**Kick-off: 10 Gb/s SFP+ direct attach copper cable**

Data-centre customers link each server to a switch in the same or the next rack. Two optical transceivers and a fibre cost too much for that distance. We want a passive copper cable with a permanent SFP+ plug at each end.

**Use**
- Reach: ports up to 6 m apart along the cable route.
- 10.3125 Gb/s each way; 100 ohm differential, within 10 %.
- The host must be able to read what is plugged in. Supply 3.3 V, at most 0.1 W a plug.
- 0 to 70 °C, indoor racks.
- Swapped with the rack running, by hand, without tools, among other cables.

**Forces**
- A latched plug holds a 90 N pull on the cable.
- Insertion takes 18 N at most.
- Release takes 25 N at most in the cage. The release resets by itself and survives a 50 N pull.

**Interfaces (SFF-8432 and SFF-8419, mm)**
- Plug body 13.55 x 8.55, 47.5 from cage stop to tip. Cage mouth 14 x 8.95; the plug must earth to it on all four sides.
- Nose open underneath for the last 10.4.
- Latch projection under the plug: 2.65 wide, 2.6 long, 0.65 high, holding face 2.5 from the stop. It engages a hole in the cage's spring tongue. The tongue needs a width of 6.2 free and about 10 N to push it aside.
- Contact tongue 9.2 x 1.0, its lower face 2.25 above the plug's underside, its edge 3.2 inside the tip, with 20 contacts at 0.8 pitch.
- Outside the cage, the rigid head is at most 14 wide and reaches at most 1.4 below the plug's underside.

**Business**
- 100,000 cables a year.
- Factory cost at most 20 US dollars, tested and packed.
- At most 450 g. Ships coiled in a flat carton 400 mm square.

Processes and suppliers are open.

# The design

**What the brief fixes, and what is left**

The standards fix the outside of the plug, the contact tongue and the latch projection. Three problems remain: carrying 90 N from the cable to the cage without loading a solder joint, releasing the latch in 1.4 mm of height under the head, and keeping the shell closed against radio noise while something moves in it.

At 100,000 cables a year there are 200,000 plugs, enough to pay for dies and moulds. The cost limit then asks for pieces that leave the tool finished, and for few of them.

**Cable: thick enough for the reach**

I take 7 m, which leaves a metre for dressing a 6 m route. At these frequencies conductor loss is inversely proportional to wire diameter. A 30 AWG pair, 0.25 mm thick, would be slimmer but lose about twice as much in its conductors as 24 AWG at 0.5 mm. With no amplifier in the plug, I choose 24 AWG: two shielded 100 ohm pairs in a bought cable 6.5 mm across.

The cable weighs about 320 g of the 450 g. That still leaves 130 g for two plugs and a tie, so the shells need not be of a light metal.

**A deep tray and a thin lid**

The shell could split at mid-height. Then the 13.55 mm width would depend on how well two castings line up. Instead the bottom shell has the full side walls, and an 11.8 mm wide lid lies between them with its seam at 7.6 mm. Cable and card drop in from above.

The lid hooks under a bridge at the nose, and two M1.6 x 5 screws close it at the head. Nothing needs a screw inside the cage. Four pads under the lid reach 0.04 mm past the card's top face, so the bowed lid springs a card of nominal thickness onto its ledges. A 1 mm card can come 0.1 mm thinner and would lie loose, so its thickness must be held closer or the pads made springy.

Both shells are hot-chamber die-cast zinc, nickel-plated. Aluminium would be lighter, but its slower cold-chamber casting costs more and wants thicker walls. A 1 mm floor in place of 0.7 mm would cut the room under the card from 1.55 to 1.25 mm, and parts sit there. Zinc also lets the screw holes be cored, 1.52 mm at the mouth, so the screws form their threads and nothing is drilled.

**The 90 N path**

A flanged brass ferrule is crimped on the braid. Its 7.2 mm flange bears on a rib with a 5.8 mm bore. The lower half of that ring alone gives π/8 × (7.2² − 5.8²) = 7.1 mm², or 13 MPa at 90 N.

The force leaves through the latch tooth. A retracting tooth on a rocker would work: a 1 mm steel pin in double shear sees only 90/(2 × 0.785) = 57 MPa. But it adds a pin and a rocker to the path, and the plug would hold only if the rocker had sprung back. I cast the tooth solid with the bottom shell. Its root covers 4.4 mm², so 90 N shears it at 20 MPa. It costs no extra piece.

The boot has its own flange in the shells, against pull and twist of the jacket.

**Releasing a tooth that cannot move**

With a fixed tooth, the release must push the cage's tongue away. One stamping does this: a 0.35 mm slider of hardened 420 stainless steel under the head. Two rails guide it, and a springy fork reaches forward on both sides of the tooth.

When the slider is pulled back 3 mm, the fork's crowns run down 25° ramps in the shell. After 0.1 mm of idle travel the ramps give 2.9 × tan 25° = 1.35 mm at the crowns. The fork tilts as it drops, and I estimate about 1.0 mm at the knees that push the tongue, against a 0.65 mm tooth.

Ears on the rails then meet the ends of their pocket, and the same pull draws the plug out. Each ear overlaps the stop by 0.65 mm, so 50 N gives 25/(0.65 × 0.35) = 110 MPa on the zinc.

The middle of the head belongs to the tongue and the fork, so a single central return spring has no place. Two springs, 2 mm across in 0.25 mm wire, lie at the sides. At about 0.58 N/mm each, shortened 1.8 mm as fitted and 4.8 mm when pulled, they give 2.1 and 5.6 N together.

A flat 0.3 mm stainless cover keeps the slider and springs in their pockets. Four cast lugs are staked over it, which saves screws that the 1.4 mm height could not take. The head itself ends 1.3 mm below the plug's underside, because at the full 1.4 any scatter would put it over the limit. I allow 0.05 mm for the casting, 0.01 for plating and 0.03 for staking, 0.09 mm together. The slider lies high enough to leave the lugs 0.25 mm thick. All of this lies outside the shield: 0.65 mm of zinc remains between the fork's grooves and the room above.

**A handle that gets past the cable**

The slider is below the cable, but the cable hangs down from the port and would cover a handle there. So the strap splits round the boot and ends in a ring above it. It is moulded in TPU, 60 Shore D, over the slider's rear bar. The two arms are about 1.8 x 1 mm at their narrowest, so 50 N gives 25/1.8 = 14 MPa.

**Earthing on four sides**

A band of 0.06 mm spring stainless wraps the shell just inside the cage mouth. The mouth leaves 0.225 mm at each side and 0.2 mm above and below. A plug pushed hard to one side therefore leaves up to 0.45 mm at the other, where fingers standing out 0.37 mm would lose contact. The band's 15 fingers stand about 0.65 mm beyond the shell, which leaves 0.2 mm for the scatter of cage, shell and band.

The same push presses the near fingers flush with the shell. They are 4.5 mm long from root to crest and rise at 10°, and the band lies 0.14 mm below the shell's faces, so they stay slightly arched and bear on the cage 2.4 mm from their roots. That bends them to 190,000 × 0.06 × 0.176/2.4 = 840 MPa, under the 965 MPa at which full-hard strip yields. With the plug centred every finger is pressed in by 0.42 mm or more, and all 15 together press with about 1.4 N, which adds little to the insertion force. The band is open underneath for the tongue.

At the other end of the shield, the braid is folded over the ferrule and wrapped in copper foil. The shells squeeze this from 6.8 to 6.5 mm.

**Pairs onto the card**

The 1 mm FR4 card has four layers and carries a small identity memory; its copper and parts are not drawn. The two pairs leave the braid on edge and turn a quarter in opposite directions, so one plug design serves both ends and transmit meets receive.

A low-pressure shot of hot-melt polyamide holds the pairs' ends and pots the joints. It remains solid at 70 °C. Its permittivity must stay under 3 for the impedance to hold.

**Order of assembly**

1. Mould the pull tabs over the sliders, thread them on the cable and mould on the boots.
2. Strip the cable, crimp the ferrule, fold back the braid and wind on the foil.
3. Solder the wires to the card and mould the former.
4. Lay cable and card in the bottom shell, hook in the lid, swing it shut and drive two screws.
5. Turn the plug over, fit springs and slider, and stake the cover.
6. Spring the band on over the nose, press its two tabs into the lid, test, and stick on the label.
7. Coil the cable and tie it.

**Check against the brief**

- Reach 6 m: met, 7 m.
- Data rate: to be tested. Impedance: estimated 92 to 105 ohm, to be tested.
- Identity and power: the memory draws under 5 mA, so 3.3 × 0.005 = 0.017 W; power met by calculation, reading by a host to be tested.
- 0 to 70 °C: to be tested.
- Tool-free swap: one straight pull is meant to release and withdraw the plug; the knees' lift of 1.0 mm is an estimate, to be tested. Swapping with the rack running isn't shown yet: the card's contacts must be laid out so that ground mates first, then power, then the signals.
- 90 N hold: 13 MPa at the rib and 20 MPa at the tooth; the crimp is to be tested.
- Insertion 18 N: to be tested.
- Release 25 N: estimated 20 N at a friction of 0.3, to be tested. Self-reset: 2.1 N remains at the front stop; to be tested with friction.
- 50 N on the release: 110 MPa at the stops and 14 MPa in the strap; to be tested.
- Body, tongue, latch and nose opening: met at nominal sizes; the tongue's 20 contacts are still to be laid out. Room for the cage's tongue: missed slightly, as draft narrows the head's pocket to 6.2 − 2 × 1.3 × tan 1.5° = 6.13 mm at the plug's underside; the pocket must be widened. Earthing on four sides: met at nominal sizes, as the fingers are pressed in by 0.42 mm at the least with the plug centred, and by 0.65 − 0.45 = 0.2 mm at the far side with the plug pushed hard to one side. They press lightly, at about 0.1 N each when centred, so the contact is to be tested under the cable's side load.
- Head: met at nominal size, 13.9 wide and 1.3 below the underside. But the lid can shift 0.1 mm sideways, which takes up all of 14 − 13.9 mm before any scatter, so its part of the head has to be narrowed. The 0.1 mm to spare underneath covers the 0.09 mm allowed for scatter; to be measured on plated and staked shells. The lugs' hold on the cover is to be tested.
- Mass: estimated 370 g, to be weighed.
- Carton: met, about 350 mm across in 400 mm.
- Cost: not costed; quotes for cable, pieces, assembly, test and packing must be added up against the 20 dollars before release. Castings used without machining, the fixed tooth, the one-piece slider and the bought cable serve it.

Weak spots, all accepted but the first:
- The ring is about 16 mm wide, more than the head, so rings in close neighbouring ports can overlap and must flex past each other. This one stays open: the ring needs to be made narrower than the head, so that a pull on one can't catch the next.
- The slider's stem and the return springs work hard, at an estimated 700 and 960 MPa; both need a life test.
- The staked cover cannot be reopened.
- The plug has no water seal.

design.py (build123d, millimetres) builds the pieces and their assembly, and ends with product, the parts list, where each made piece names the folder of its shop programs.

FILE: design.py
"""Passive SFP+ direct attach copper cable, 7 m, coiled and tied.

The pieces of a plug share one frame: x runs from the cage stop toward the nose, z up from the underside.
"""
from functools import cache
from math import cos, radians, tan

from build123d import *


# Faces for the cage: SFP module, SFF-8432
BODY_W, BODY_H, NOSE_X = 13.55, 8.55, 47.5
OPEN_X, OPEN_W, HEEL = NOSE_X - 10.4, 12.1, 1.1  # the opening is 11.9 wide at the socket's height
TOOTH_X, TOOTH_L, TOOTH_W, TOOTH_H = 2.5, 2.6, 2.65, 0.65
TONGUE_ROOM, HEAD_BOTTOM = 6.2, -1.3  # the width left free for the cage's spring tongue; nothing hangs lower than the head, which may reach -1.4

# Card for the socket: SFF-8419
CARD_Z, CARD_T, CARD_EDGE, TONGUE_W, CARD_BEVEL = 2.25, 1, NOSE_X - 3.2, 9.2, 0.3
CARD_X, SHOULDER_X, CARD_W, CARD_TOP = 18, 35.8, 10.8, CARD_Z + CARD_T
POST_X, POST_Y, POST_R = 22, 5.6, 1

# Shells
HEAD_X, HEAD_W, HEAD_TOP, STEP_X, STEP_TOP = -9, 13.9, 9.5, -10, 1.5
SEAM, LID_W, BRIDGE_X, NOSE_SLOPE, EDGE_R = 7.6, 11.8, 44.5, 2, 0.4
DRAFT_OUT, DRAFT_IN, PLAY = 0.75, 1.5, 0.1
GAP, RUN_GAP = 0.15, 0.25  # clearances where the scatter of two or three pieces adds up
LABEL_X, LABEL_L, LABEL_W, LABEL_T, LABEL_R, LABEL_SINK = 26.75, 31.5, 11, 0.1, 0.5, 0.15
SCREW_X, SCREW_Y, SCREW_Z, SCREW_HEAD_D, SCREW_HEAD_H = -4.6, 5, 8.6, 2.8, 0.8
SCREW_D, SCREW_L, SCREW_PITCH, SCREW_HOLE, PILOT_D, PILOT_DEPTH = 1.6, 5, 0.35, 1.9, 1.52, 4.5
# Inside the shells
FLOOR, DECK, ROOM_X, ROOM_W, WALL_X, LEDGE_Y, LEDGE_W = 0.7, 2.7, 9.6, 11.4, 36.1, 5.3, 1.2
HOOK_L, HOOK_W, HOOK_T, CEILING = 1.3, 10, 0.8, 7
PADS, PAD_Y, PAD_W = ((19, 21), (32.8, 35.2)), 5.05, 1
NIP = 0.04  # at the pads and again at the hook: the thin top shell bows by this, and springs the card onto its ledges

# EMI band
BAND_X, BAND_END = 0.4, 9.5
BAND_T, BAND_SINK, TIP_SINK, TIP_ROOM = 0.06, 0.2, 0.25, 1.4  # it lies below the shell's faces, which stop the fingers' travel
BAND_W, BAND_H = (size + 2 * (BAND_T - BAND_SINK) for size in (BODY_W, BODY_H))
SLOT_END, FINGER_ROOT, FINGER_CREST, SLOT_W = 5.7, 5.5, 1, 0.4
RISE, TIP_FALL = 10, 6  # degrees; the crests stand out 0.65, to reach the cage's opening of 14 x 8.95 across a gap of 0.45
TOP_COMB, TOP_SLOTS, SIDE_COMB, SIDE_SLOTS = 12, (-4.2, -1.4, 1.4, 4.2), 7.2, (-1.3, 1.3)
LOW_COMB, LOW_Y = (TOP_COMB - TONGUE_ROOM) / 2, (TOP_COMB + TONGUE_ROOM) / 4  # on both sides of the cage's tongue
LANCE_ROOT, LANCE_X, LANCE_Y, LANCE_L, LANCE_W, LANCE_GAP = 8.3, 8.1, 3.6, 1.5, 1.6, 0.2
LANCE_ANGLE, LANCE_PIT = 18, 7.8
LANCE_TIP = Vector(LANCE_X, 0) - Vector(LANCE_L, 0).rotate(Axis.Z, LANCE_ANGLE)

# Release slider, under the shell and outside its shield. Pulled back, the crowns of its springy fork run down
# the shell's ramps, and the knees push the cage's tongue off the fixed tooth
STROKE, IDLE, RAMP = 3, 0.1, 25
SLIDER_T, SLIDER_R, SLIDER_Z, BAR_L, KEY_D, KEY_Y = 0.35, 0.55, -0.7, 2.5, 1.2, 1.3
RAIL_IN, RAIL_OUT, EAR_OUT, EAR_L, SLIDER_END, RELIEF_X = 3.25, 4.9, 5.7, 2.3, -0.8, -2
STEM_W, LEAF_W, FORK_W, LEAF_SINK, YOKE_L, KNEE_X, CROWN_H, CROWN_ANGLE, CROWN_L = 2.2, 5.1, 2.9, 0.05, 2, 6.8, 1.5, 60, 0.8
RAIL_Z, LEAF_Z, BEND_R = SLIDER_Z + SLIDER_T / 2, LEAF_SINK + SLIDER_T / 2, SLIDER_R + SLIDER_T / 2  # of the strip's middle
CROWN_X, CROTCH_X = KNEE_X + CROWN_H / tan(radians(CROWN_ANGLE)), TOOTH_X - RUN_GAP
LEAF = [(STEP_X + BAR_L, RAIL_Z), (-5.8, RAIL_Z), (-1.5, LEAF_Z), (KNEE_X, LEAF_Z), (CROWN_X, LEAF_Z + CROWN_H), (CROWN_X + CROWN_L, LEAF_Z + CROWN_H)]
LEAF_TURN = 5.5  # degrees, at the end of the stroke

# Return springs, lengthwise in pockets over the slider's rails, and the cover that is staked in under them
SPRING_D, SPRING_WIRE, SPRING_L, SPRING_FREE, SPRING_Z, LUG_W = 2, 0.25, 7, 8.8, 0.9, 1.1
LUG_X = SLIDER_END - GAP - SLIDER_T / 2
SPRING_X, SPRING_Y = LUG_X - SLIDER_T / 2 - SPRING_L, RAIL_IN + LUG_W / 2
LUG = [(RELIEF_X, RAIL_Z), (LUG_X, RAIL_Z), (LUG_X, SPRING_Z + SPRING_D / 2 - PLAY)]
COVER_X, COVER_W, COVER_T, COVER_TOP, COVER_BRIDGE = (-9.1, -0.9), 12.2, 0.3, SLIDER_Z - PLAY / 2, (-5.8, -2.6)
STAKE_X, STAKE_L, STAKE_W = (-7.5, -2.5), 1.6, 0.55

CABLE_D, AXIS_Z = 6.5, 4.8
BOOT_END, BOOT_D, BOOT_END_D = -37, 8.8, 7.8
BOOT_SLOT_X, BOOT_PITCH, BOOT_SLOTS, BOOT_SLOT_W, BOOT_LAND = -14.5, 3, 7, 0.9, 2.4
NECK_D, JACKET_END, FLANGE_L, FLANGE_W, FLANGE_H = 7.7, -6.5, 1.5, 10.2, 4

# Pull tab: the strap's middle line in (x, z); half of its outline, its eye and its ring in (x, y).
ROOT_X, ROOT_L, ROOT_W, ROOT_TOP = -6.5, 4.3, 5.6, 0.15
STRAP_T, STRAP_R, RING_Z, RING_D = 1, 6.5, 13, 1.5
STRAP = [(STEP_X - 0.5, RAIL_Z), (-20.5, -1), (-26, RING_Z), (-40, RING_Z)]
FORK = [(STEP_X - 0.5, 2.7), (-16, 4.7), (-21, 6.3), (-28, 6.4), (-32, 5.2), (-36, 2.8), (-40, 2.4)]
EYE = [(-14.5, 0), (-17, 2.8), (-22, 4.6), (-26, 4.4), (-29.5, 2.5), (-30.5, 0)]
RING = [(-40, 0), (-42.5, 5), (-47.5, 7), (-50.5, 4.5), (-51.3, 0)]

# The cable's stripped ends. A ferrule is crimped on the braid, which is folded back over it and wrapped in foil.
# The ferrule's flange bears on a rib of the shells and takes the pull on the cable
BRAID_D, CRIMP_D, FOLD_D, FOIL_D, FOIL_X, FOIL_END = 5.6, 5.4, 6.4, 6.8, -5, -0.7
FERRULE_X, FERRULE_L, FERRULE_T, FERRULE_RIM = -5.5, 4.5, 0.3, 7.2
CLAMP_X, CLAMP_W, SQUEEZE = -3.3, 8.4, 0.3  # off the diameters of the foil and of the boot's neck
PAIR_W, PAIR_T, PAIR_END, PAIR_Y = 3.7, 1.6, 27.5, (-2.2, 2.6)
WIRE_D, WIRE_PITCH, WIRE_L, DRAIN_D, DRAIN_Y = 0.5, 1.5, 3.2, 0.3, 1.65
FORMER_X, FORMER_END, FORMER_Y, FORMER_W, FORMER_H = 24.5, 31.6, sum(PAIR_Y) / 2, 9.6, 2.3

# Coil, 7 m from tip to tip. Each turn gives (radius, height over the floor) in the tie, then at the clockwise angles after it.
TIE_AT, TIE_RADIUS, TIE_L, TIE_W, TIE_H, TIE_T, TIE_R = 112, 146, 25, 28, 19, 1.2, 8
STATIONS = (TIE_AT - 5, TIE_AT + 5, 150, 180, 210, 240, 270, 300, 330, 0, 30, 60, 85)
TURNS = [
    [(139.5, 13.5), (146.5, 16), (154, 12.5), (149, 14.5), (127, 16), (112, 15), (114, 12), (124, 8), (139.5, 6), (158.5, 6.5), (160.5, 7), (159, 7.5)],
    [(157, 7.5), (161, 2), (169.5, 1.5), (167, 7), (162.5, 7.5), (147.5, 10.5), (129, 14.5), (120.5, 16.5), (127, 15), (145, 10), (153.5, 6.5), (150.5, 8.5)],
    [(146.5, 13.5), (147, 6), (149, 6.5), (151.5, 6.5), (144.5, 7), (134.5, 7), (133, 6), (135.5, 6), (144.5, 10.5), (161.5, 12.5), (165.5, 13.5), (158, 14)],
    [(153.5, 13.5), (154.5, 8.5), (161, 1.5), (165.5, 0), (163.5, 0), (158.5, 0), (158, 0), (154, 0.5), (162, 1.5), (169.5, 0), (166, 1), (159, 0.5)],
    [(153.5, 1.5), (152, 0.5), (154, 0), (156.5, 0), (142.5, 0), (135.5, 0), (128, 0), (124, 0), (136, 0), (154.5, 0), (157.5, 0), (152, 0.5)],
    [(146.5, 1.5), (143, 0.5), (142, 0), (143, 0), (132, 0), (125, 0), (119, 0), (117, 0), (129, 0), (147, 0), (150, 0), (145, 0.5)],
    [(139.5, 1.5), (134.5, 0.5), (126.5, 0), (114.5, 0), (103.5, 0), (102.5, 0), (106, 0), (109.5, 0), (119, 0.5), (134, 2), (142, 0.5), (139.5, 4.5)],
    [(136, 7.5), (138.5, 11), (143, 19), (125.5, 26), (85, 33), (65, 37)],
]
PLUGS = {1: Pos(57, -120.5, 17.5) * Rot(Z=26) * Rot(X=-8), 2: Pos(84.2, -6, 26.5) * Rot(Z=-53) * Rot(Y=14) * Rot(X=70)}

AXIS = Plane.YZ.shift_origin((0, 0, AXIS_Z))
SUB = Mode.SUBTRACT
UP, DOWN = ((Align.CENTER, Align.CENTER, end) for end in (Align.MIN, Align.MAX))


def block(x0, x1, width, z0, z1, draft=0, ys=(0,), r=0, end_r=0, mode=Mode.ADD):
    """A pad or pocket at each of ys, full size at z0 and narrower at z1. r rounds its corners, end_r its edges at z1."""
    with BuildPart() as pad:
        with BuildSketch(), Locations([((x0 + x1) / 2, y) for y in ys]):
            RectangleRounded(x1 - x0, width, r) if r else Rectangle(x1 - x0, width)
        extrude(amount=abs(z1 - z0), taper=draft)
        if end_r:
            fillet(pad.edges().group_by(Axis.Z)[-1], end_r)
    add(Pos(Z=z0) * Rot(X=180 if z1 < z0 else 0) * pad.part, mode=mode)


def side_profile(points, width, y=0, mode=Mode.ADD):
    """An outline of (x, z) points, extruded across the plug."""
    with BuildSketch(Plane.XZ.offset(-y)) as outline:
        Polygon(*points, align=None)
    extrude(outline.sketch, width / 2, both=True, mode=mode)


def strip(points, radius, thickness, width, y=0):
    """An even strip, bent along (x, z) points."""
    with BuildSketch(Plane.XZ.offset(-y)) as edge:
        with BuildLine():
            FilletPolyline(*points, radius=radius)
        trace(line_width=thickness)
    extrude(edge.sketch, width / 2, both=True)


def barrel(d, x0, x1, mode=Mode.ADD):
    """A cylinder on the cable's axis."""
    with BuildSketch(AXIS.offset(x0)) as section:
        Circle(d / 2)
    extrude(section.sketch, x1 - x0, mode=mode)


def lean(length, angle):
    return length * tan(radians(angle))


def both(y):
    return (-y, y)


def mirrored(points):
    return points + [(x, -y) for x, y in reversed(points) if y]


def cable_seats():
    """The cable's way into the head as (diameter, from, to): the boot's neck, the rib, the ferrule's flange, the foil and its clamp."""
    rib = JACKET_END + GAP
    return [(NECK_D - SQUEEZE, HEAD_X - 2, rib), (BRAID_D + 2 * PLAY, rib, FERRULE_X), (FERRULE_RIM + 2 * PLAY, FERRULE_X, FOIL_X),
            (FOIL_D + PLAY, FOIL_X, CLAMP_X), (FOIL_D - SQUEEZE, CLAMP_X, FOIL_END + PLAY)]


def trough(d, x0, x1, y, z, mouth):
    """A round-bottomed pocket along x that opens, with draft, at the height mouth."""
    rise = mouth - z
    half = d / 2 + lean(abs(rise), DRAFT_IN)
    with BuildSketch(Plane.YZ.shift_origin((0, y, z)).offset(x0)) as section:
        with BuildLine():
            ThreePointArc((-d / 2, 0), (0, -d / 2 if rise > 0 else d / 2), (d / 2, 0))
            Polyline((d / 2, 0), (half, rise), (-half, rise), (-d / 2, 0))
        make_face()
    extrude(section.sketch, x1 - x0, dir=(1, 0, 0), mode=SUB)


def release_pockets():
    """Cuts the underside's pockets for the cover, the slider and its springs, and the ramps under the prongs' crowns."""
    rail_top, roof = SLIDER_Z + SLIDER_T + PLAY, LEAF_SINK + SLIDER_T + PLAY
    block(COVER_X[0] - PLAY, COVER_X[1] + PLAY, COVER_W + 2 * PLAY, HEAD_BOTTOM, COVER_TOP, DRAFT_IN, r=EDGE_R, mode=SUB)
    block(STEP_X - 1, SLIDER_END, 2 * (RAIL_OUT + GAP), HEAD_BOTTOM, rail_top, DRAFT_IN, mode=SUB)
    block(SLIDER_END - EAR_L - STROKE, SLIDER_END, 2 * (EAR_OUT + GAP), HEAD_BOTTOM, rail_top, DRAFT_IN, mode=SUB)  # its ends stop the ears
    block(STEP_X - 1, PLAY, TONGUE_ROOM, HEAD_BOTTOM, roof, DRAFT_IN, mode=SUB)
    block(-1, TOOTH_X, LEAF_W + 2 * RUN_GAP, 0, roof, mode=SUB)
    for y in both(SPRING_Y):  # the shoulders of its pocket keep each spring until the lug takes it up
        trough(SPRING_D + 2 * PLAY, SPRING_X, SPRING_X + SPRING_L + PLAY, y, SPRING_Z, rail_top)
        block(LUG_X - STROKE - 2 * RUN_GAP, SLIDER_END, LUG_W + 2 * RUN_GAP, HEAD_BOTTOM, LUG[-1][1] + GAP, DRAFT_IN, [y], mode=SUB)  # the lug's way
    crown = Vector(CROWN_X + lean(BEND_R, CROWN_ANGLE / 2), LEAF_Z + CROWN_H - BEND_R)
    touch = crown + Vector(0, SLIDER_R + SLIDER_T).rotate(Axis.Z, RAMP) - Vector(IDLE, 0)
    top, end = LEAF_Z + CROWN_H + SLIDER_T / 2 + GAP, LEAF[-1][0] + 3 * PLAY
    ramp = [(touch.X + (z - touch.Y) / tan(radians(RAMP)), z) for z in (roof, top)]
    inner, outer = TOOTH_W / 2, LEAF_W / 2 + RUN_GAP
    with BuildPart() as grooves:
        block(TOOTH_X - 1, end, outer - inner, 0, top, DRAFT_IN, both((inner + outer) / 2))
        side_profile([(0, roof), *ramp, (0, top)], BODY_W, mode=SUB)
    add(grooves.part, mode=SUB)


@cache
def bottom_casting():
    with BuildPart() as shell:
        for x0, x1, sink in ((-1, TIP_ROOM, TIP_SINK), (TIP_ROOM, BAND_END + PLAY, BAND_SINK), (BAND_END + PLAY, NOSE_X, 0)):  # the band's recess, then the body
            half = BODY_W / 2 - sink
            with BuildSketch(Plane.YZ.offset(x0)) as section:
                Polygon(*[(side * (half - lean(abs(z - SEAM), DRAFT_OUT)), z) for side in (1, -1) for z in (sink, SEAM, BODY_H - sink)[::side]], align=None)
                fillet([v for v in section.vertices() if abs(v.Y - SEAM) > PLAY], EDGE_R)
            extrude(amount=x1 - x0)
        side_profile([(-1, 0), (NOSE_X - HEEL, 0), (NOSE_X - lean(SEAM - HEEL, DRAFT_OUT), HEEL), (NOSE_X, SEAM), (NOSE_X - NOSE_SLOPE, BODY_H),
                      (0, BODY_H), (0, SEAM), (-1, SEAM)], HEAD_W, mode=Mode.INTERSECT)
        block(STEP_X, 0, HEAD_W, SEAM, HEAD_BOTTOM, DRAFT_OUT, r=EDGE_R)
        for z, width in ((STEP_TOP, 2 * HEAD_W), (0, TONGUE_ROOM)):  # leaves a step on each side of the pull tab's root
            side_profile([(STEP_X - 1, z), (HEAD_X - lean(SEAM - z, DRAFT_OUT), z), (HEAD_X, SEAM), (STEP_X - 1, SEAM)], width, mode=SUB)
        block(-1, BRIDGE_X, LID_W + RUN_GAP, BODY_H, SEAM, DRAFT_IN, mode=SUB)  # rebate for the top shell
        block(OPEN_X, NOSE_X + 1, OPEN_W, 0, SEAM, 1, mode=SUB)  # open nose
        block(BRIDGE_X + HOOK_L + 0.3, NOSE_X - PLAY, OPEN_W, SEAM, SEAM - HOOK_T, DRAFT_IN)  # lip under the bridge
        # Room and seat of the card
        block(ROOM_X, WALL_X, ROOM_W, SEAM, FLOOR, DRAFT_IN, r=0.7, end_r=0.35, mode=SUB)
        block(FOIL_END - EDGE_R, ROOM_X + 2, ROOM_W - 1, SEAM, DECK, DRAFT_IN, r=0.7, end_r=0.35, mode=SUB)
        block(WALL_X - 1, OPEN_X + 0.5, TONGUE_W + 6 * PLAY, SEAM, CARD_Z - PLAY, DRAFT_IN, mode=SUB)
        block(CARD_X + 0.5, WALL_X, LEDGE_W, FLOOR, CARD_Z, DRAFT_IN, both(LEDGE_Y))
        fillet([e for e in shell.edges().filter_by(Axis.X) if abs(e.center().Z - FLOOR) < 0.01 and abs(e.center().Y) < LEDGE_Y - LEDGE_W / 4], 0.3)
        for y in both(POST_Y):
            for end, draft in ((CARD_TOP - PLAY, 2 * DRAFT_IN), (FLOOR, -DRAFT_IN)):  # a post for the card's notch, and its foot
                block(POST_X - POST_R, POST_X + POST_R, 2 * POST_R, CARD_Z, end, draft, [y], r=POST_R - 0.01)
        # Cable entry: seats, pocket for the boot's flange, room for the top shell's clamp and its tongue over the neck
        for d, x0, x1 in cable_seats():
            trough(d, x0, x1, 0, AXIS_Z, SEAM)
        block(JACKET_END - FLANGE_L - GAP, JACKET_END + GAP, FLANGE_W + 4 * PLAY, SEAM, AXIS_Z - FLANGE_H / 2 - PLAY, DRAFT_IN, mode=SUB)
        block(CLAMP_X - PLAY, FOIL_END + 0.5, CLAMP_W + 2 * PLAY, SEAM, AXIS_Z - PLAY, DRAFT_IN, mode=SUB)
        block(HEAD_X - 1, JACKET_END - FLANGE_L / 2, NECK_D + 2 * GAP, SEAM, AXIS_Z - 0.5, DRAFT_IN, mode=SUB)
        with BuildSketch(Plane.XY.offset(SEAM)), Locations([(SCREW_X, y) for y in both(SCREW_Y)]):
            Circle(PILOT_D / 2)  # cored; the screws form their own threads
        extrude(amount=-PILOT_DEPTH, taper=DRAFT_OUT, mode=SUB)
        # Underside: the release's pockets, and the tooth on its land between the prongs
        release_pockets()
        block(TOOTH_X, BAND_END + PLAY, TOOTH_W, BAND_SINK, 0)
        with BuildSketch(), Locations((TOOTH_X + TOOTH_L / 2, 0)):
            Trapezoid(TOOTH_W, TOOTH_L, 70, rotation=-90)  # for the pointed hole in the cage's tongue
        extrude(amount=-TOOTH_H)
        side_profile([(TOOTH_X + 0.8, -TOOTH_H), (TOOTH_X + TOOTH_L, -TOOTH_H), (TOOTH_X + TOOTH_L, 0)], TOOTH_W, mode=SUB)  # lead-in
    return shell.part


def make_bottom_shell(staked=True):
    """Four lugs stand on the rim round the cover as it is cast, and are staked over the cover's edges."""
    lug_t = COVER_TOP - COVER_T - HEAD_BOTTOM
    y = COVER_W / 2 + PLAY + (-STAKE_W if staked else STAKE_W) / 2
    with BuildPart() as shell:
        add(bottom_casting())
        for x in STAKE_X:
            block(x - STAKE_L / 2, x + STAKE_L / 2, STAKE_W, HEAD_BOTTOM, HEAD_BOTTOM + (lug_t if staked else -lug_t), ys=both(y))
    return shell.part

def make_top_shell():
    lid_end = BRIDGE_X - 2 * PLAY
    with BuildPart() as shell:
        block(HEAD_X, 0, HEAD_W, SEAM, HEAD_TOP, DRAFT_OUT, r=EDGE_R, end_r=0.3)
        for x0, x1, sink in ((-1, TIP_ROOM, TIP_SINK), (TIP_ROOM, BAND_END + PLAY, BAND_SINK), (BAND_END + PLAY, lid_end, 0)):
            block(x0, x1, LID_W, SEAM, BODY_H - sink)
        block(LABEL_X - LABEL_L / 2 - 0.3, LABEL_X + LABEL_L / 2 + 0.3, BODY_W, BODY_H, BODY_H - LABEL_SINK, mode=SUB)  # the label's recess
        # Underside
        block(WALL_X, OPEN_X + PLAY, TONGUE_W + 2 * PLAY, SEAM, CARD_TOP + RUN_GAP, DRAFT_IN)  # fence over the card
        for x0, x1 in PADS:
            block(x0, x1, PAD_W, SEAM, CARD_TOP - NIP, DRAFT_IN, both(PAD_Y))  # pads on the card's edges
        roots = shell.edges().filter_by(Plane.XY).filter_by_position(Axis.Z, SEAM, SEAM).filter_by_position(Axis.X, CARD_X, OPEN_X + 1)
        fillet([e for e in roots if abs(e.center().Y) < TONGUE_W / 2 + PLAY / 2], 0.3)
        hook_end, hook_top = BRIDGE_X + HOOK_L, SEAM + NIP
        side_profile([(lid_end - HOOK_L, hook_top), (lid_end - HOOK_L + PLAY, SEAM - HOOK_T), (hook_end - PLAY, SEAM - HOOK_T),
                      (hook_end, SEAM - RUN_GAP), (hook_end - HOOK_L / 2, hook_top)], HOOK_W)  # hook that wedges under the bridge
        block(FOIL_END, LANCE_ROOT + 1, ROOM_W - 1.3, SEAM, CEILING, DRAFT_IN)  # spigot
        block(CLAMP_X, FOIL_END + PLAY, CLAMP_W, SEAM, AXIS_Z, DRAFT_IN)  # clamp that closes the seat round the foil
        block(HEAD_X, JACKET_END - FLANGE_L, NECK_D, SEAM, CEILING, DRAFT_IN)
        for seat in cable_seats():
            barrel(*seat, SUB)
        block(LANCE_TIP.X - PLAY / 2, LANCE_ROOT, LANCE_W + 2 * LANCE_GAP, BODY_H, LANCE_PIT, DRAFT_IN, both(LANCE_Y), mode=SUB)  # pits for the band
        with Locations([(SCREW_X, y, HEAD_TOP) for y in both(SCREW_Y)]):
            CounterBoreHole(SCREW_HOLE / 2, SCREW_HEAD_D / 2 + 1.5 * PLAY, HEAD_TOP - SCREW_Z)
    return shell.part


def rail_outline():
    """Half of the slider's flat frame, from its rear bar round the ear and back along the rail."""
    ear = SLIDER_END - EAR_L
    return [(STEP_X, RAIL_OUT), (ear, RAIL_OUT), (ear, EAR_OUT), (SLIDER_END, EAR_OUT), (SLIDER_END, RAIL_OUT), (RELIEF_X, RAIL_OUT),
            (RELIEF_X, RAIL_IN), (STEP_X + BAR_L, RAIL_IN)]


@cache
def make_release_slider():
    with BuildPart() as slider:
        with BuildSketch(Plane.XY.offset(SLIDER_Z)):
            Polygon(*mirrored(rail_outline()[::-1]), align=None)
            with Locations([(STEP_X + BAR_L / 2, y) for y in both(KEY_Y)]):
                Circle(KEY_D / 2, mode=SUB)  # the pull tab's plastic keys through these
        extrude(amount=SLIDER_T, dir=(0, 0, 1))
        for y in both(SPRING_Y):
            strip(LUG, BEND_R, SLIDER_T, LUG_W, y)
        strip(LEAF, BEND_R, SLIDER_T, LEAF_W)
        block(LEAF[0][0], CROTCH_X - YOKE_L, RAIL_IN - STEM_W / 2, HEAD_BOTTOM, DECK, ys=both(RAIL_IN / 2 + STEM_W / 4), r=EDGE_R, mode=SUB)  # leaves the springy stem
        block(CROTCH_X, BAND_END, FORK_W, HEAD_BOTTOM, DECK, r=EDGE_R, mode=SUB)  # the fork round the tooth
    return slider.part


def cover_outline():
    """An H, open for the pull tab's root behind and for the cage's tongue in front."""
    (x0, x1), (a, b), inner, outer = COVER_X, COVER_BRIDGE, TONGUE_ROOM / 2, COVER_W / 2
    return mirrored([(b, inner), (x1, inner), (x1, outer), (x0, outer), (x0, inner), (a, inner)])


def make_slider_cover():
    with BuildPart() as cover:
        with BuildSketch(Plane.XY.offset(COVER_TOP)) as outline:
            Polygon(*cover_outline(), align=None)
            fillet(outline.vertices(), EDGE_R)
        extrude(amount=COVER_T, dir=(0, 0, -1))
    return cover.part


def make_pull_tab():
    with BuildPart() as tab:
        strip(STRAP, STRAP_R, STRAP_T, HEAD_W)
        with BuildSketch():
            with BuildLine():
                mirror(Spline(*FORK, tangents=[(-1, 0), (-1, 0)]), Plane.XZ)
                for x, y in (FORK[0], FORK[-1]):
                    Line((x, y), (x, -y))
            make_face()
            with BuildLine():
                Spline(*mirrored(EYE[::-1]), periodic=True)
            make_face(mode=SUB)
        extrude(amount=2 * RING_Z, both=True, mode=Mode.INTERSECT)
        with BuildLine(Plane.XY.offset(RING_Z)) as ring:
            Spline(*mirrored(RING), periodic=True)
        with BuildSketch(Plane(ring.line @ 0, z_dir=ring.line % 0)):
            Circle(RING_D / 2)
        sweep()
        block(ROOT_X - ROOT_L, ROOT_X, ROOT_W, HEAD_BOTTOM, ROOT_TOP)
        add(make_release_slider(), mode=SUB)
    return tab.part


def make_boot():
    with BuildPart() as boot:
        with BuildSketch(Plane.XY.offset(AXIS_Z)):
            Polygon((JACKET_END, 0), (JACKET_END, NECK_D / 2), (HEAD_X, NECK_D / 2), (HEAD_X, BOOT_D / 2), (BOOT_END, BOOT_END_D / 2), (BOOT_END, 0), align=None)
        revolve(axis=Axis(AXIS.origin, AXIS.z_dir))
        with BuildSketch(AXIS.offset(JACKET_END)):
            RectangleRounded(FLANGE_W, FLANGE_H, EDGE_R)  # flange against pull and twist
        extrude(amount=-FLANGE_L)
        for k in range(BOOT_SLOTS):  # bending slots, by turns at the sides and at top and bottom
            with BuildSketch(AXIS.offset(BOOT_SLOT_X - k * BOOT_PITCH)):
                Circle(BOOT_D)
                Rectangle(3 * BOOT_D, BOOT_LAND, rotation=0 if k % 2 else 90, mode=SUB)
            extrude(amount=BOOT_SLOT_W / 2, both=True, mode=SUB)
        barrel(CABLE_D, BOOT_END, JACKET_END, SUB)
    return boot.part


def comb(width, slots):
    """Spring fingers. Their tips stand clear of the shell, so that they bend over their whole length."""
    crest = lean(FINGER_ROOT - FINGER_CREST, RISE)
    tip = crest - lean(FINGER_CREST - BAND_X, TIP_FALL)
    with BuildPart() as fingers:
        strip([(SLOT_END, 0), (FINGER_ROOT, 0), (FINGER_CREST, crest), (BAND_X, tip)], EDGE_R + BAND_T / 2, BAND_T, width)
        block(0, SLOT_END, SLOT_W, -1, 1, ys=slots, mode=SUB)
    return fingers.part


def make_emi_band(pressed=True):
    """It is sprung on over the nose, and its two lances are then pressed into the top shell's pits.

    They hold it as the plug goes in, and the end of its recess holds it as the plug comes out.
    """
    top, tip_x = (BODY_H + BAND_H - BAND_T) / 2, LANCE_X - LANCE_L
    with BuildPart() as band:
        with BuildSketch(Plane.YZ.offset(SLOT_END)):
            with Locations((0, BODY_H / 2)):
                RectangleRounded(BAND_W, BAND_H, EDGE_R + BAND_T)
            offset(amount=-BAND_T, mode=SUB)
            Rectangle(TONGUE_ROOM, 1, mode=SUB)  # open for the cage's tongue
        extrude(amount=BAND_END - SLOT_END)
        add(Pos(Z=top) * comb(TOP_COMB, TOP_SLOTS))
        for side in both(1):
            add(Plane((0, side * (BAND_W - BAND_T) / 2, BODY_H / 2), x_dir=(1, 0, 0), z_dir=(0, side, 0)) * comb(SIDE_COMB, SIDE_SLOTS))
            add(Pos(0, side * LOW_Y, BODY_H - top) * Rot(X=180) * comb(LOW_COMB, [0]))
        block(tip_x - LANCE_GAP, LANCE_ROOT, LANCE_W + 2 * LANCE_GAP, SEAM, HEAD_TOP, ys=both(LANCE_Y), mode=SUB)
        if pressed:
            for y in both(LANCE_Y):
                strip([(LANCE_ROOT, top), (LANCE_X, top), LANCE_TIP + (0, top)], EDGE_R + BAND_T / 2, BAND_T, LANCE_W, y)
        else:
            block(tip_x, LANCE_ROOT, LANCE_W, top - BAND_T / 2, top + BAND_T / 2, ys=both(LANCE_Y))
    return band.part


def card_outline():
    corner = (CARD_W - TONGUE_W) / 2
    with BuildSketch() as outline:
        Polygon(*mirrored([(CARD_EDGE, TONGUE_W / 2), (SHOULDER_X, TONGUE_W / 2), (SHOULDER_X - corner, CARD_W / 2), (CARD_X, CARD_W / 2)]), align=None)
        fillet(outline.vertices().filter_by_position(Axis.X, CARD_X, SHOULDER_X), 0.6)
        with Locations([(POST_X, y) for y in both(POST_Y)]):
            Circle(POST_R + PLAY, mode=SUB)
    return outline.sketch


def make_paddle_card():
    with BuildPart() as card:
        extrude(card_outline(), CARD_T, dir=(0, 0, 1))
        chamfer(card.edges().filter_by(Axis.Y).group_by(Axis.X)[-1], CARD_BEVEL)
    return card.part


def pair_section(x, y, z, tilt=0):
    with BuildSketch(Plane((x, y, z), x_dir=(0, 1, 0), z_dir=(1, 0, 0))) as section:
        SlotOverall(PAIR_W, PAIR_T, rotation=tilt)
    return section.sketch


def flat_pair(y):
    """The length of a pair that lies on the card."""
    return extrude(pair_section(CARD_X, y, CARD_TOP + PAIR_T / 2), PAIR_END - CARD_X)


def make_pair(side):
    """A foil-wrapped pair with a drain wire along each edge.

    The two leave the braid side by side and on edge, plus wires uppermost, and each turns a quarter the other way, which lays the
    plus wires innermost on the card. So the far plug, built alike and facing back, joins TD+ to RD+ and TD- to RD-.
    """
    y0, y1, z1 = side * PAIR_T / 2, PAIR_Y[side > 0], CARD_TOP + PAIR_T / 2
    sections = []
    for step in range(9):
        spread = (1 - cos(radians(180 * step / 8))) / 2
        turn = spread**1.5  # they part before they turn
        sections.append(pair_section(FOIL_END + (CARD_X - FOIL_END) * step / 8, y0 + (y1 - y0) * spread, AXIS_Z + (z1 - AXIS_Z) * turn, side * 90 * (turn - 1)))
    with BuildPart() as pair:
        loft(sections)
        add(flat_pair(y1))
    return pair.part


def make_wire(d):
    """A bare wire from the end of its pair straight down onto its pad, with its solder."""
    low = d / 2 + PLAY / 2
    with BuildPart() as bare:
        with BuildLine():
            FilletPolyline((0, 0, PAIR_T / 2), (0.4, 0, PAIR_T / 2), (1.2, 0, low), (WIRE_L, 0, low), radius=WIRE_D)
        with BuildSketch(Plane((0, 0, PAIR_T / 2), z_dir=(1, 0, 0))):
            Circle(d / 2)
        sweep()
        block(1.2, WIRE_L + PLAY, d + 2 * PLAY, 0, d / 2)
    return bare.part


def wire_places(spread):
    return [(PAIR_END, y + dy, CARD_TOP) for y in PAIR_Y for dy in both(spread)]


def wiring():
    """What lies on the card: both pairs, their conductors and their drains."""
    return [flat_pair(y) for y in PAIR_Y] + [Pos(place) * make_wire(d) for d, spread in ((WIRE_D, WIRE_PITCH / 2), (DRAIN_D, DRAIN_Y)) for place in wire_places(spread)]


def make_pair_former():
    """It holds the ends of the pairs and pots the bare wires and their joints."""
    with BuildPart() as former:
        block(FORMER_X, FORMER_END, FORMER_W, CARD_TOP, CARD_TOP + FORMER_H, DRAFT_IN, [FORMER_Y], r=EDGE_R)
        add(wiring(), mode=SUB)
    return former.part


def make_cable_end():
    with BuildPart() as end:
        barrel(CABLE_D, BOOT_END, JACKET_END)
        barrel(BRAID_D, JACKET_END, FERRULE_X)
        barrel(CRIMP_D, FERRULE_X, FOIL_END)
    return end.part


def make_crimp_ferrule():
    """As crimped."""
    with BuildPart() as ferrule:
        barrel(FERRULE_RIM, FERRULE_X, FERRULE_X + FERRULE_T)
        barrel(CRIMP_D + 2 * FERRULE_T, FERRULE_X, FERRULE_X + FERRULE_L)
        barrel(CRIMP_D, FERRULE_X, FOIL_END, SUB)
    return ferrule.part


def make_folded_braid():
    with BuildPart() as fold:
        barrel(FOLD_D, FOIL_X, FOIL_END)
        barrel(CRIMP_D + 2 * FERRULE_T, FOIL_X, FERRULE_X + FERRULE_L, SUB)
        barrel(CRIMP_D, FOIL_X, FOIL_END, SUB)
    return fold.part


def make_shield_foil():
    with BuildPart() as foil:
        barrel(FOIL_D, FOIL_X, FOIL_END)
        barrel(FOLD_D, FOIL_X, FOIL_END, SUB)
    return foil.part


def make_return_spring():
    with BuildPart() as spring:
        with BuildSketch():
            Circle(SPRING_D / 2)
            Circle(SPRING_D / 2 - SPRING_WIRE, mode=SUB)
        extrude(amount=SPRING_L)
    return spring.part


def make_screw():
    with BuildPart() as screw:
        Cylinder(SCREW_HEAD_D / 2, SCREW_HEAD_H, align=UP)
        fillet(screw.edges().sort_by(Axis.Z)[-1], SCREW_HEAD_H / 2)
        Cylinder(SCREW_D / 2, SCREW_L, align=DOWN)
        with BuildSketch(Plane.XY.offset(SCREW_HEAD_H)):
            for angle in (0, 90):
                Rectangle(1.8, 0.45, rotation=angle)  # cross recess
        extrude(amount=-0.6, mode=SUB)
    return screw.part


def make_label():
    with BuildPart() as label:
        block(-LABEL_L / 2, LABEL_L / 2, LABEL_W, 0, LABEL_T, r=LABEL_R)
    return label.part


def make_coil_tie():
    with BuildPart() as tie:
        with BuildSketch(Plane.XZ), Locations((0, TIE_T + TIE_H / 2)):
            RectangleRounded(TIE_W + 4 * TIE_T, TIE_H + 4 * TIE_T, TIE_R + 2 * TIE_T)
            Rectangle(2 * TIE_W, TIE_H, align=(Align.CENTER, Align.MAX), mode=SUB)  # the second layer ends at the sides
            RectangleRounded(TIE_W + 2 * TIE_T, TIE_H + 2 * TIE_T, TIE_R + TIE_T)
            RectangleRounded(TIE_W, TIE_H, TIE_R, mode=SUB)
        extrude(amount=TIE_L / 2, both=True)
    return tie.part


def each(piece, *places, turn=Rot()):
    """A copy at each place in each plug."""
    return [plug * Pos(*place) * turn * piece for plug in PLUGS.values() for place in places or [(0, 0, 0)]]


def copies(name, n, count):
    """The names of those copies in plug n."""
    return [f"{name}-{(n - 1) * count + k + 1}" for k in range(count)]


def stripped(n):
    """The pairs of plug n, then its bare wires."""
    return [f"Receive pair-{n}", f"Transmit pair-{n}", *copies("Conductor", n, 4), *copies("Drain wire", n, 4)]


def point(n, x, y, z):
    """A place in plug n, in the product's frame."""
    return (PLUGS[n] * Pos(x, y, z)).position


def way(n, x, y, z):
    """A direction in plug n, in the product's frame."""
    return point(n, x, y, z) - PLUGS[n].position


def coil():
    """The cable's places and directions from boot to boot."""
    lay = [Vector(r, 0, height + CABLE_D / 2).rotate(Axis.Z, -angle) for turn in TURNS for angle, (r, height) in zip(STATIONS, turn[:1] + turn)]
    places = [point(1, BOOT_END, 0, AXIS_Z), *lay, point(2, BOOT_END, 0, AXIS_Z)]
    path = Edge.make_spline(places, [way(1, -1, 0, 0), way(2, 1, 0, 0)], scale=False)
    return [["frame", place, path.tangent_at(place)] for place in places]


def plug_order(n):
    up, down, ahead, back, across = (way(n, *v) for v in ((0, 0, 1), (0, 0, -1), (1, 0, 0), (-1, 0, 0), (0, 1, 0)))
    return [
        {"put": [f"Cable end-{n}"]},
        {"put": [f"Boot-{n}"], "in_place": "poured"},  # injected round the jacket
        {"put": [f"Crimp ferrule-{n}"], "from": ahead, "travel": 10},
        {"put": [f"Folded braid-{n}"], "in_place": "opened"},
        {"put": [f"Shield foil-{n}"], "in_place": "wound"},
        {"put": stripped(n), "in_place": "opened"},  # the pairs are spread and stripped
        {"put": [f"Paddle card-{n}"], "from": down, "travel": 10},
        {"put": [f"Pair former-{n}"], "from": up, "travel": 10},
        {"put": [f"Bottom shell-{n}"], "from": down, "travel": 12},
        {"put": [f"Top shell-{n}"], "turn": {"at": point(n, BRIDGE_X, 0, SEAM), "axis": across, "angle": 13}, "path": [way(n, -2, 0, 0.3), 12 * up]},
        {"put": copies("Screw", n, 2), "from": up, "travel": 10},
        {"put": copies("Return spring", n, 2), "from": down, "travel": 10},
        {"group": f"release {n}", "steps": [{"put": [f"Release slider-{n}"]}, {"put": [f"Pull tab-{n}"], "in_place": "poured"}]},  # injected
        # The fork is threaded on the cable beforehand and waits behind the boot
        {"put": [f"@release {n}"], "turn": {"at": point(n, EYE[2][0], 0, RAIL_Z), "axis": across, "angle": 12}, "from": back, "travel": 55},
        {"put": [f"Slider cover-{n}"], "from": down, "travel": 5},
        {"put": [f"EMI spring band-{n}"], "from": ahead, "travel": 50},
        {"put": [f"Label-{n}"], "from": up, "travel": 5},
    ]


if __name__ == "__main__":
    assembly = Compound(children=[
        *each(make_bottom_shell()),  # Bottom shell
        *each(make_top_shell()),  # Top shell
        *each(make_screw(), *[(SCREW_X, y, SCREW_Z) for y in both(SCREW_Y)]),  # Screw
        *each(make_emi_band()),  # EMI spring band
        *each(make_label(), (LABEL_X, 0, BODY_H - LABEL_SINK)),  # Label
        *each(make_return_spring(), *[(SPRING_X, y, SPRING_Z) for y in both(SPRING_Y)], turn=Rot(Y=90)),  # Return spring
        *each(make_release_slider()),  # Release slider
        *each(make_slider_cover()),  # Slider cover
        *each(make_pull_tab()),  # Pull tab
        *each(make_boot()),  # Boot
        *each(make_cable_end()),  # Cable end
        *each(make_crimp_ferrule()),  # Crimp ferrule
        *each(make_folded_braid()),  # Folded braid
        *each(make_shield_foil()),  # Shield foil
        *each(make_pair(-1)),  # Receive pair
        *each(make_pair(1)),  # Transmit pair
        *each(make_wire(WIRE_D), *wire_places(WIRE_PITCH / 2)),  # Conductor
        *each(make_wire(DRAIN_D), *wire_places(DRAIN_Y)),  # Drain wire
        *each(make_paddle_card(), (0, 0, CARD_Z)),  # Paddle card
        *each(make_pair_former()),  # Pair former
        Rot(Z=-TIE_AT) * Pos(X=TIE_RADIUS) * make_coil_tie(),  # Coil tie-1
    ])

    twinax = "twinax cable, 2 pairs 24 AWG with two drains each, 100 ohm, 6.5 x 7000"  # each plug's transmit pair is the other's receive pair
    product = {
        "name": "SFP+ 10G passive direct attach copper cable, 7 m",
        "yearly": 100000,

        "pieces": {
            "Bottom shell": {"folder": "bottom_shell", "material": "zinc", "finish": "nickel", "set": True},
            "Top shell": {"folder": "top_shell", "material": "zinc", "finish": "nickel"},
            "Release slider": {"folder": "release_slider", "material": "stainless steel 420", "finish": "stainless steel"},
            "Slider cover": {"folder": "slider_cover", "material": "stainless steel 304", "finish": "stainless steel"},
            "EMI spring band": {"folder": "emi_band", "material": "stainless spring steel 301", "finish": "stainless steel", "flexible": True, "set": True},  # full hard
            "Return spring": {"folder": "return_spring", "material": "stainless steel 304", "finish": "stainless steel"},
            "Pull tab": {"folder": "pull_tab", "material": "TPU", "finish": "black plastic"},  # 60 Shore D
            "Boot": {"folder": "boot", "material": "TPE", "finish": "black rubber"},
            "Pair former": {"folder": "pair_former", "material": "PA6", "finish": "clear"},  # hot-melt polyamide
            "Paddle card": {"folder": "paddle_card", "material": "FR4", "finish": "green plastic"},  # solder mask
            "Label": {"folder": "label", "material": "PET", "finish": "white plastic"},
            "Screw": {"bought": "cross recess small pan head thread-forming screw M1.6x5, nickel-plated", "material": "steel", "finish": "nickel",
                      "threads": [{"male": True, "d": SCREW_D, "pitch": -SCREW_PITCH, "from": [0, 0, 0], "to": [0, 0, -SCREW_L]}]},
            "Cable end": {"bought": twinax, "material": "PVC", "finish": "black rubber"},
            "Receive pair": {"bought": twinax, "material": "HDPE", "finish": "#4a90d0 plastic"},
            "Transmit pair": {"bought": twinax, "material": "HDPE", "finish": "#4a90d0 plastic"},
            "Conductor": {"bought": twinax, "material": "copper", "finish": "silver"},
            "Drain wire": {"bought": twinax, "material": "copper", "finish": "tin"},
            "Folded braid": {"bought": twinax, "material": "copper", "finish": "tin", "flexible": True},
            "Crimp ferrule": {"bought": "flanged shield crimp ferrule, tinned brass, bore 5.8 x 4.5", "material": "brass", "finish": "tin"},
            "Shield foil": {"bought": "copper foil tape with conductive adhesive, 4 wide", "material": "copper", "finish": "copper", "flexible": True},
            "Coil tie": {"bought": "hook-and-loop tape 25 wide, cut to 130", "material": "fabric", "finish": "black fabric"},
        },
        "bodies": {"frame": ["Bottom shell-1", "Bottom shell-2"], **{f"slider {n}": [f"Release slider-{n}", f"Pull tab-{n}"] for n in PLUGS}},
        "joins": [join for n in PLUGS for join in [
            [f"Boot-{n}", f"Cable end-{n}", "overmould"],
            [f"Pull tab-{n}", f"Release slider-{n}", "overmould"],
            [f"Crimp ferrule-{n}", f"Cable end-{n}", "crimp"],
            [f"Shield foil-{n}", f"Folded braid-{n}", "glue"],
            *[[f"{half} shell-{n}", f"Shield foil-{n}", "clamp"] for half in ("Top", "Bottom")],  # on the ferrule; it earths the braid all round
            [f"Bottom shell-{n}", f"Slider cover-{n}", "stake"],
            [f"EMI spring band-{n}", f"Top shell-{n}", "stake"],
            [f"Label-{n}", f"Top shell-{n}", "glue"],
            *[[bare, f"Paddle card-{n}", "solder"] for bare in stripped(n)[2:]],
            *[[f"Pair former-{n}", copy, "overmould"] for copy in [f"Paddle card-{n}", *stripped(n)]]]],
        "joints": [{"name": f"pull {n}", "type": "slide", "on": "frame", "moves": f"slider {n}", "at": point(n, STEP_X / 2, 0, RAIL_Z), "axis": way(n, -1, 0, 0), "range": [0, STROKE]}
                   for n in PLUGS],
        "limbs": [{"name": f"lift {n}", "of": f"Release slider-{n}", "box": [[LEAF[1][0], -TONGUE_ROOM / 2, HEAD_BOTTOM], [BAND_END, TONGUE_ROOM / 2, DECK]],
                   "at": point(n, LEAF[1][0], 0, RAIL_Z), "axis": way(n, 0, 1, 0), "range": [0, LEAF_TURN]} for n in PLUGS],
        "stops": [{"joint": f"pull {n}", "at": at, "between": [f"Release slider-{n}", f"Bottom shell-{n}"]} for n in PLUGS for at in (0, STROKE)],
        "followers": [{"joint": f"lift {n}", "between": [f"lift {n}", f"Bottom shell-{n}"], "toward": -1} for n in PLUGS],
        "springs": [{"copy": spring, "from": ["frame", point(n, SPRING_X, y, SPRING_Z)], "to": [f"slider {n}", point(n, SPRING_X + SPRING_L, y, SPRING_Z)]}
                    for n in PLUGS for spring, y in zip(copies("Return spring", n, 2), both(SPRING_Y))],
        "cables": [{"d": CABLE_D, "finish": "black rubber", "through": coil()}],
        # The far plug is built on the same cable's other end, and the cable is coiled before it is tied
        "order": [*plug_order(1), {"group": "far plug", "steps": plug_order(2)}, {"put": ["@far plug"], "from": [0, 0, 1], "travel": 50},
                  {"put": ["Coil tie-1"], "in_place": "wound"}],
        "show": [{"move": {f"pull {n}": to}, "seconds": 0.75} for n in (1, 2, 1, 2) for to in (STROKE, 0)],
        "stands": False,
        "spec": {
            "mates": [[f"Bottom shell-{n}", "SFP module"] for n in PLUGS],
            "swap": {"pull": way(1, -1, 0, 0), "grip": "Pull tab-1", "release": "pull 1", "tools": False},  # the far plug likewise
            "volts": 3.3, "watts": 0.03, "grams": 370, "celsius": [0, 70],
            "work": [{"drive": f"pull {n}", "by": "finger", "out": f"lift {n}", "travel": LEAF_TURN} for n in PLUGS],
            "loads": [load for n in PLUGS for load in [
                {"on": f"Cable end-{n}", "newtons": 90, "way": way(n, -1, 0, 0), "at": point(n, BOOT_END, 0, AXIS_Z)},  # a pull on the cable
                {"on": f"Bottom shell-{n}", "newtons": 90, "way": way(n, 1, 0, 0), "at": point(n, TOOTH_X, 0, -TOOTH_H / 2)},  # the cage holds it
                {"joint": f"pull {n}", "newtons": 50}]],  # a finger's full pull against the stop
        },
    }
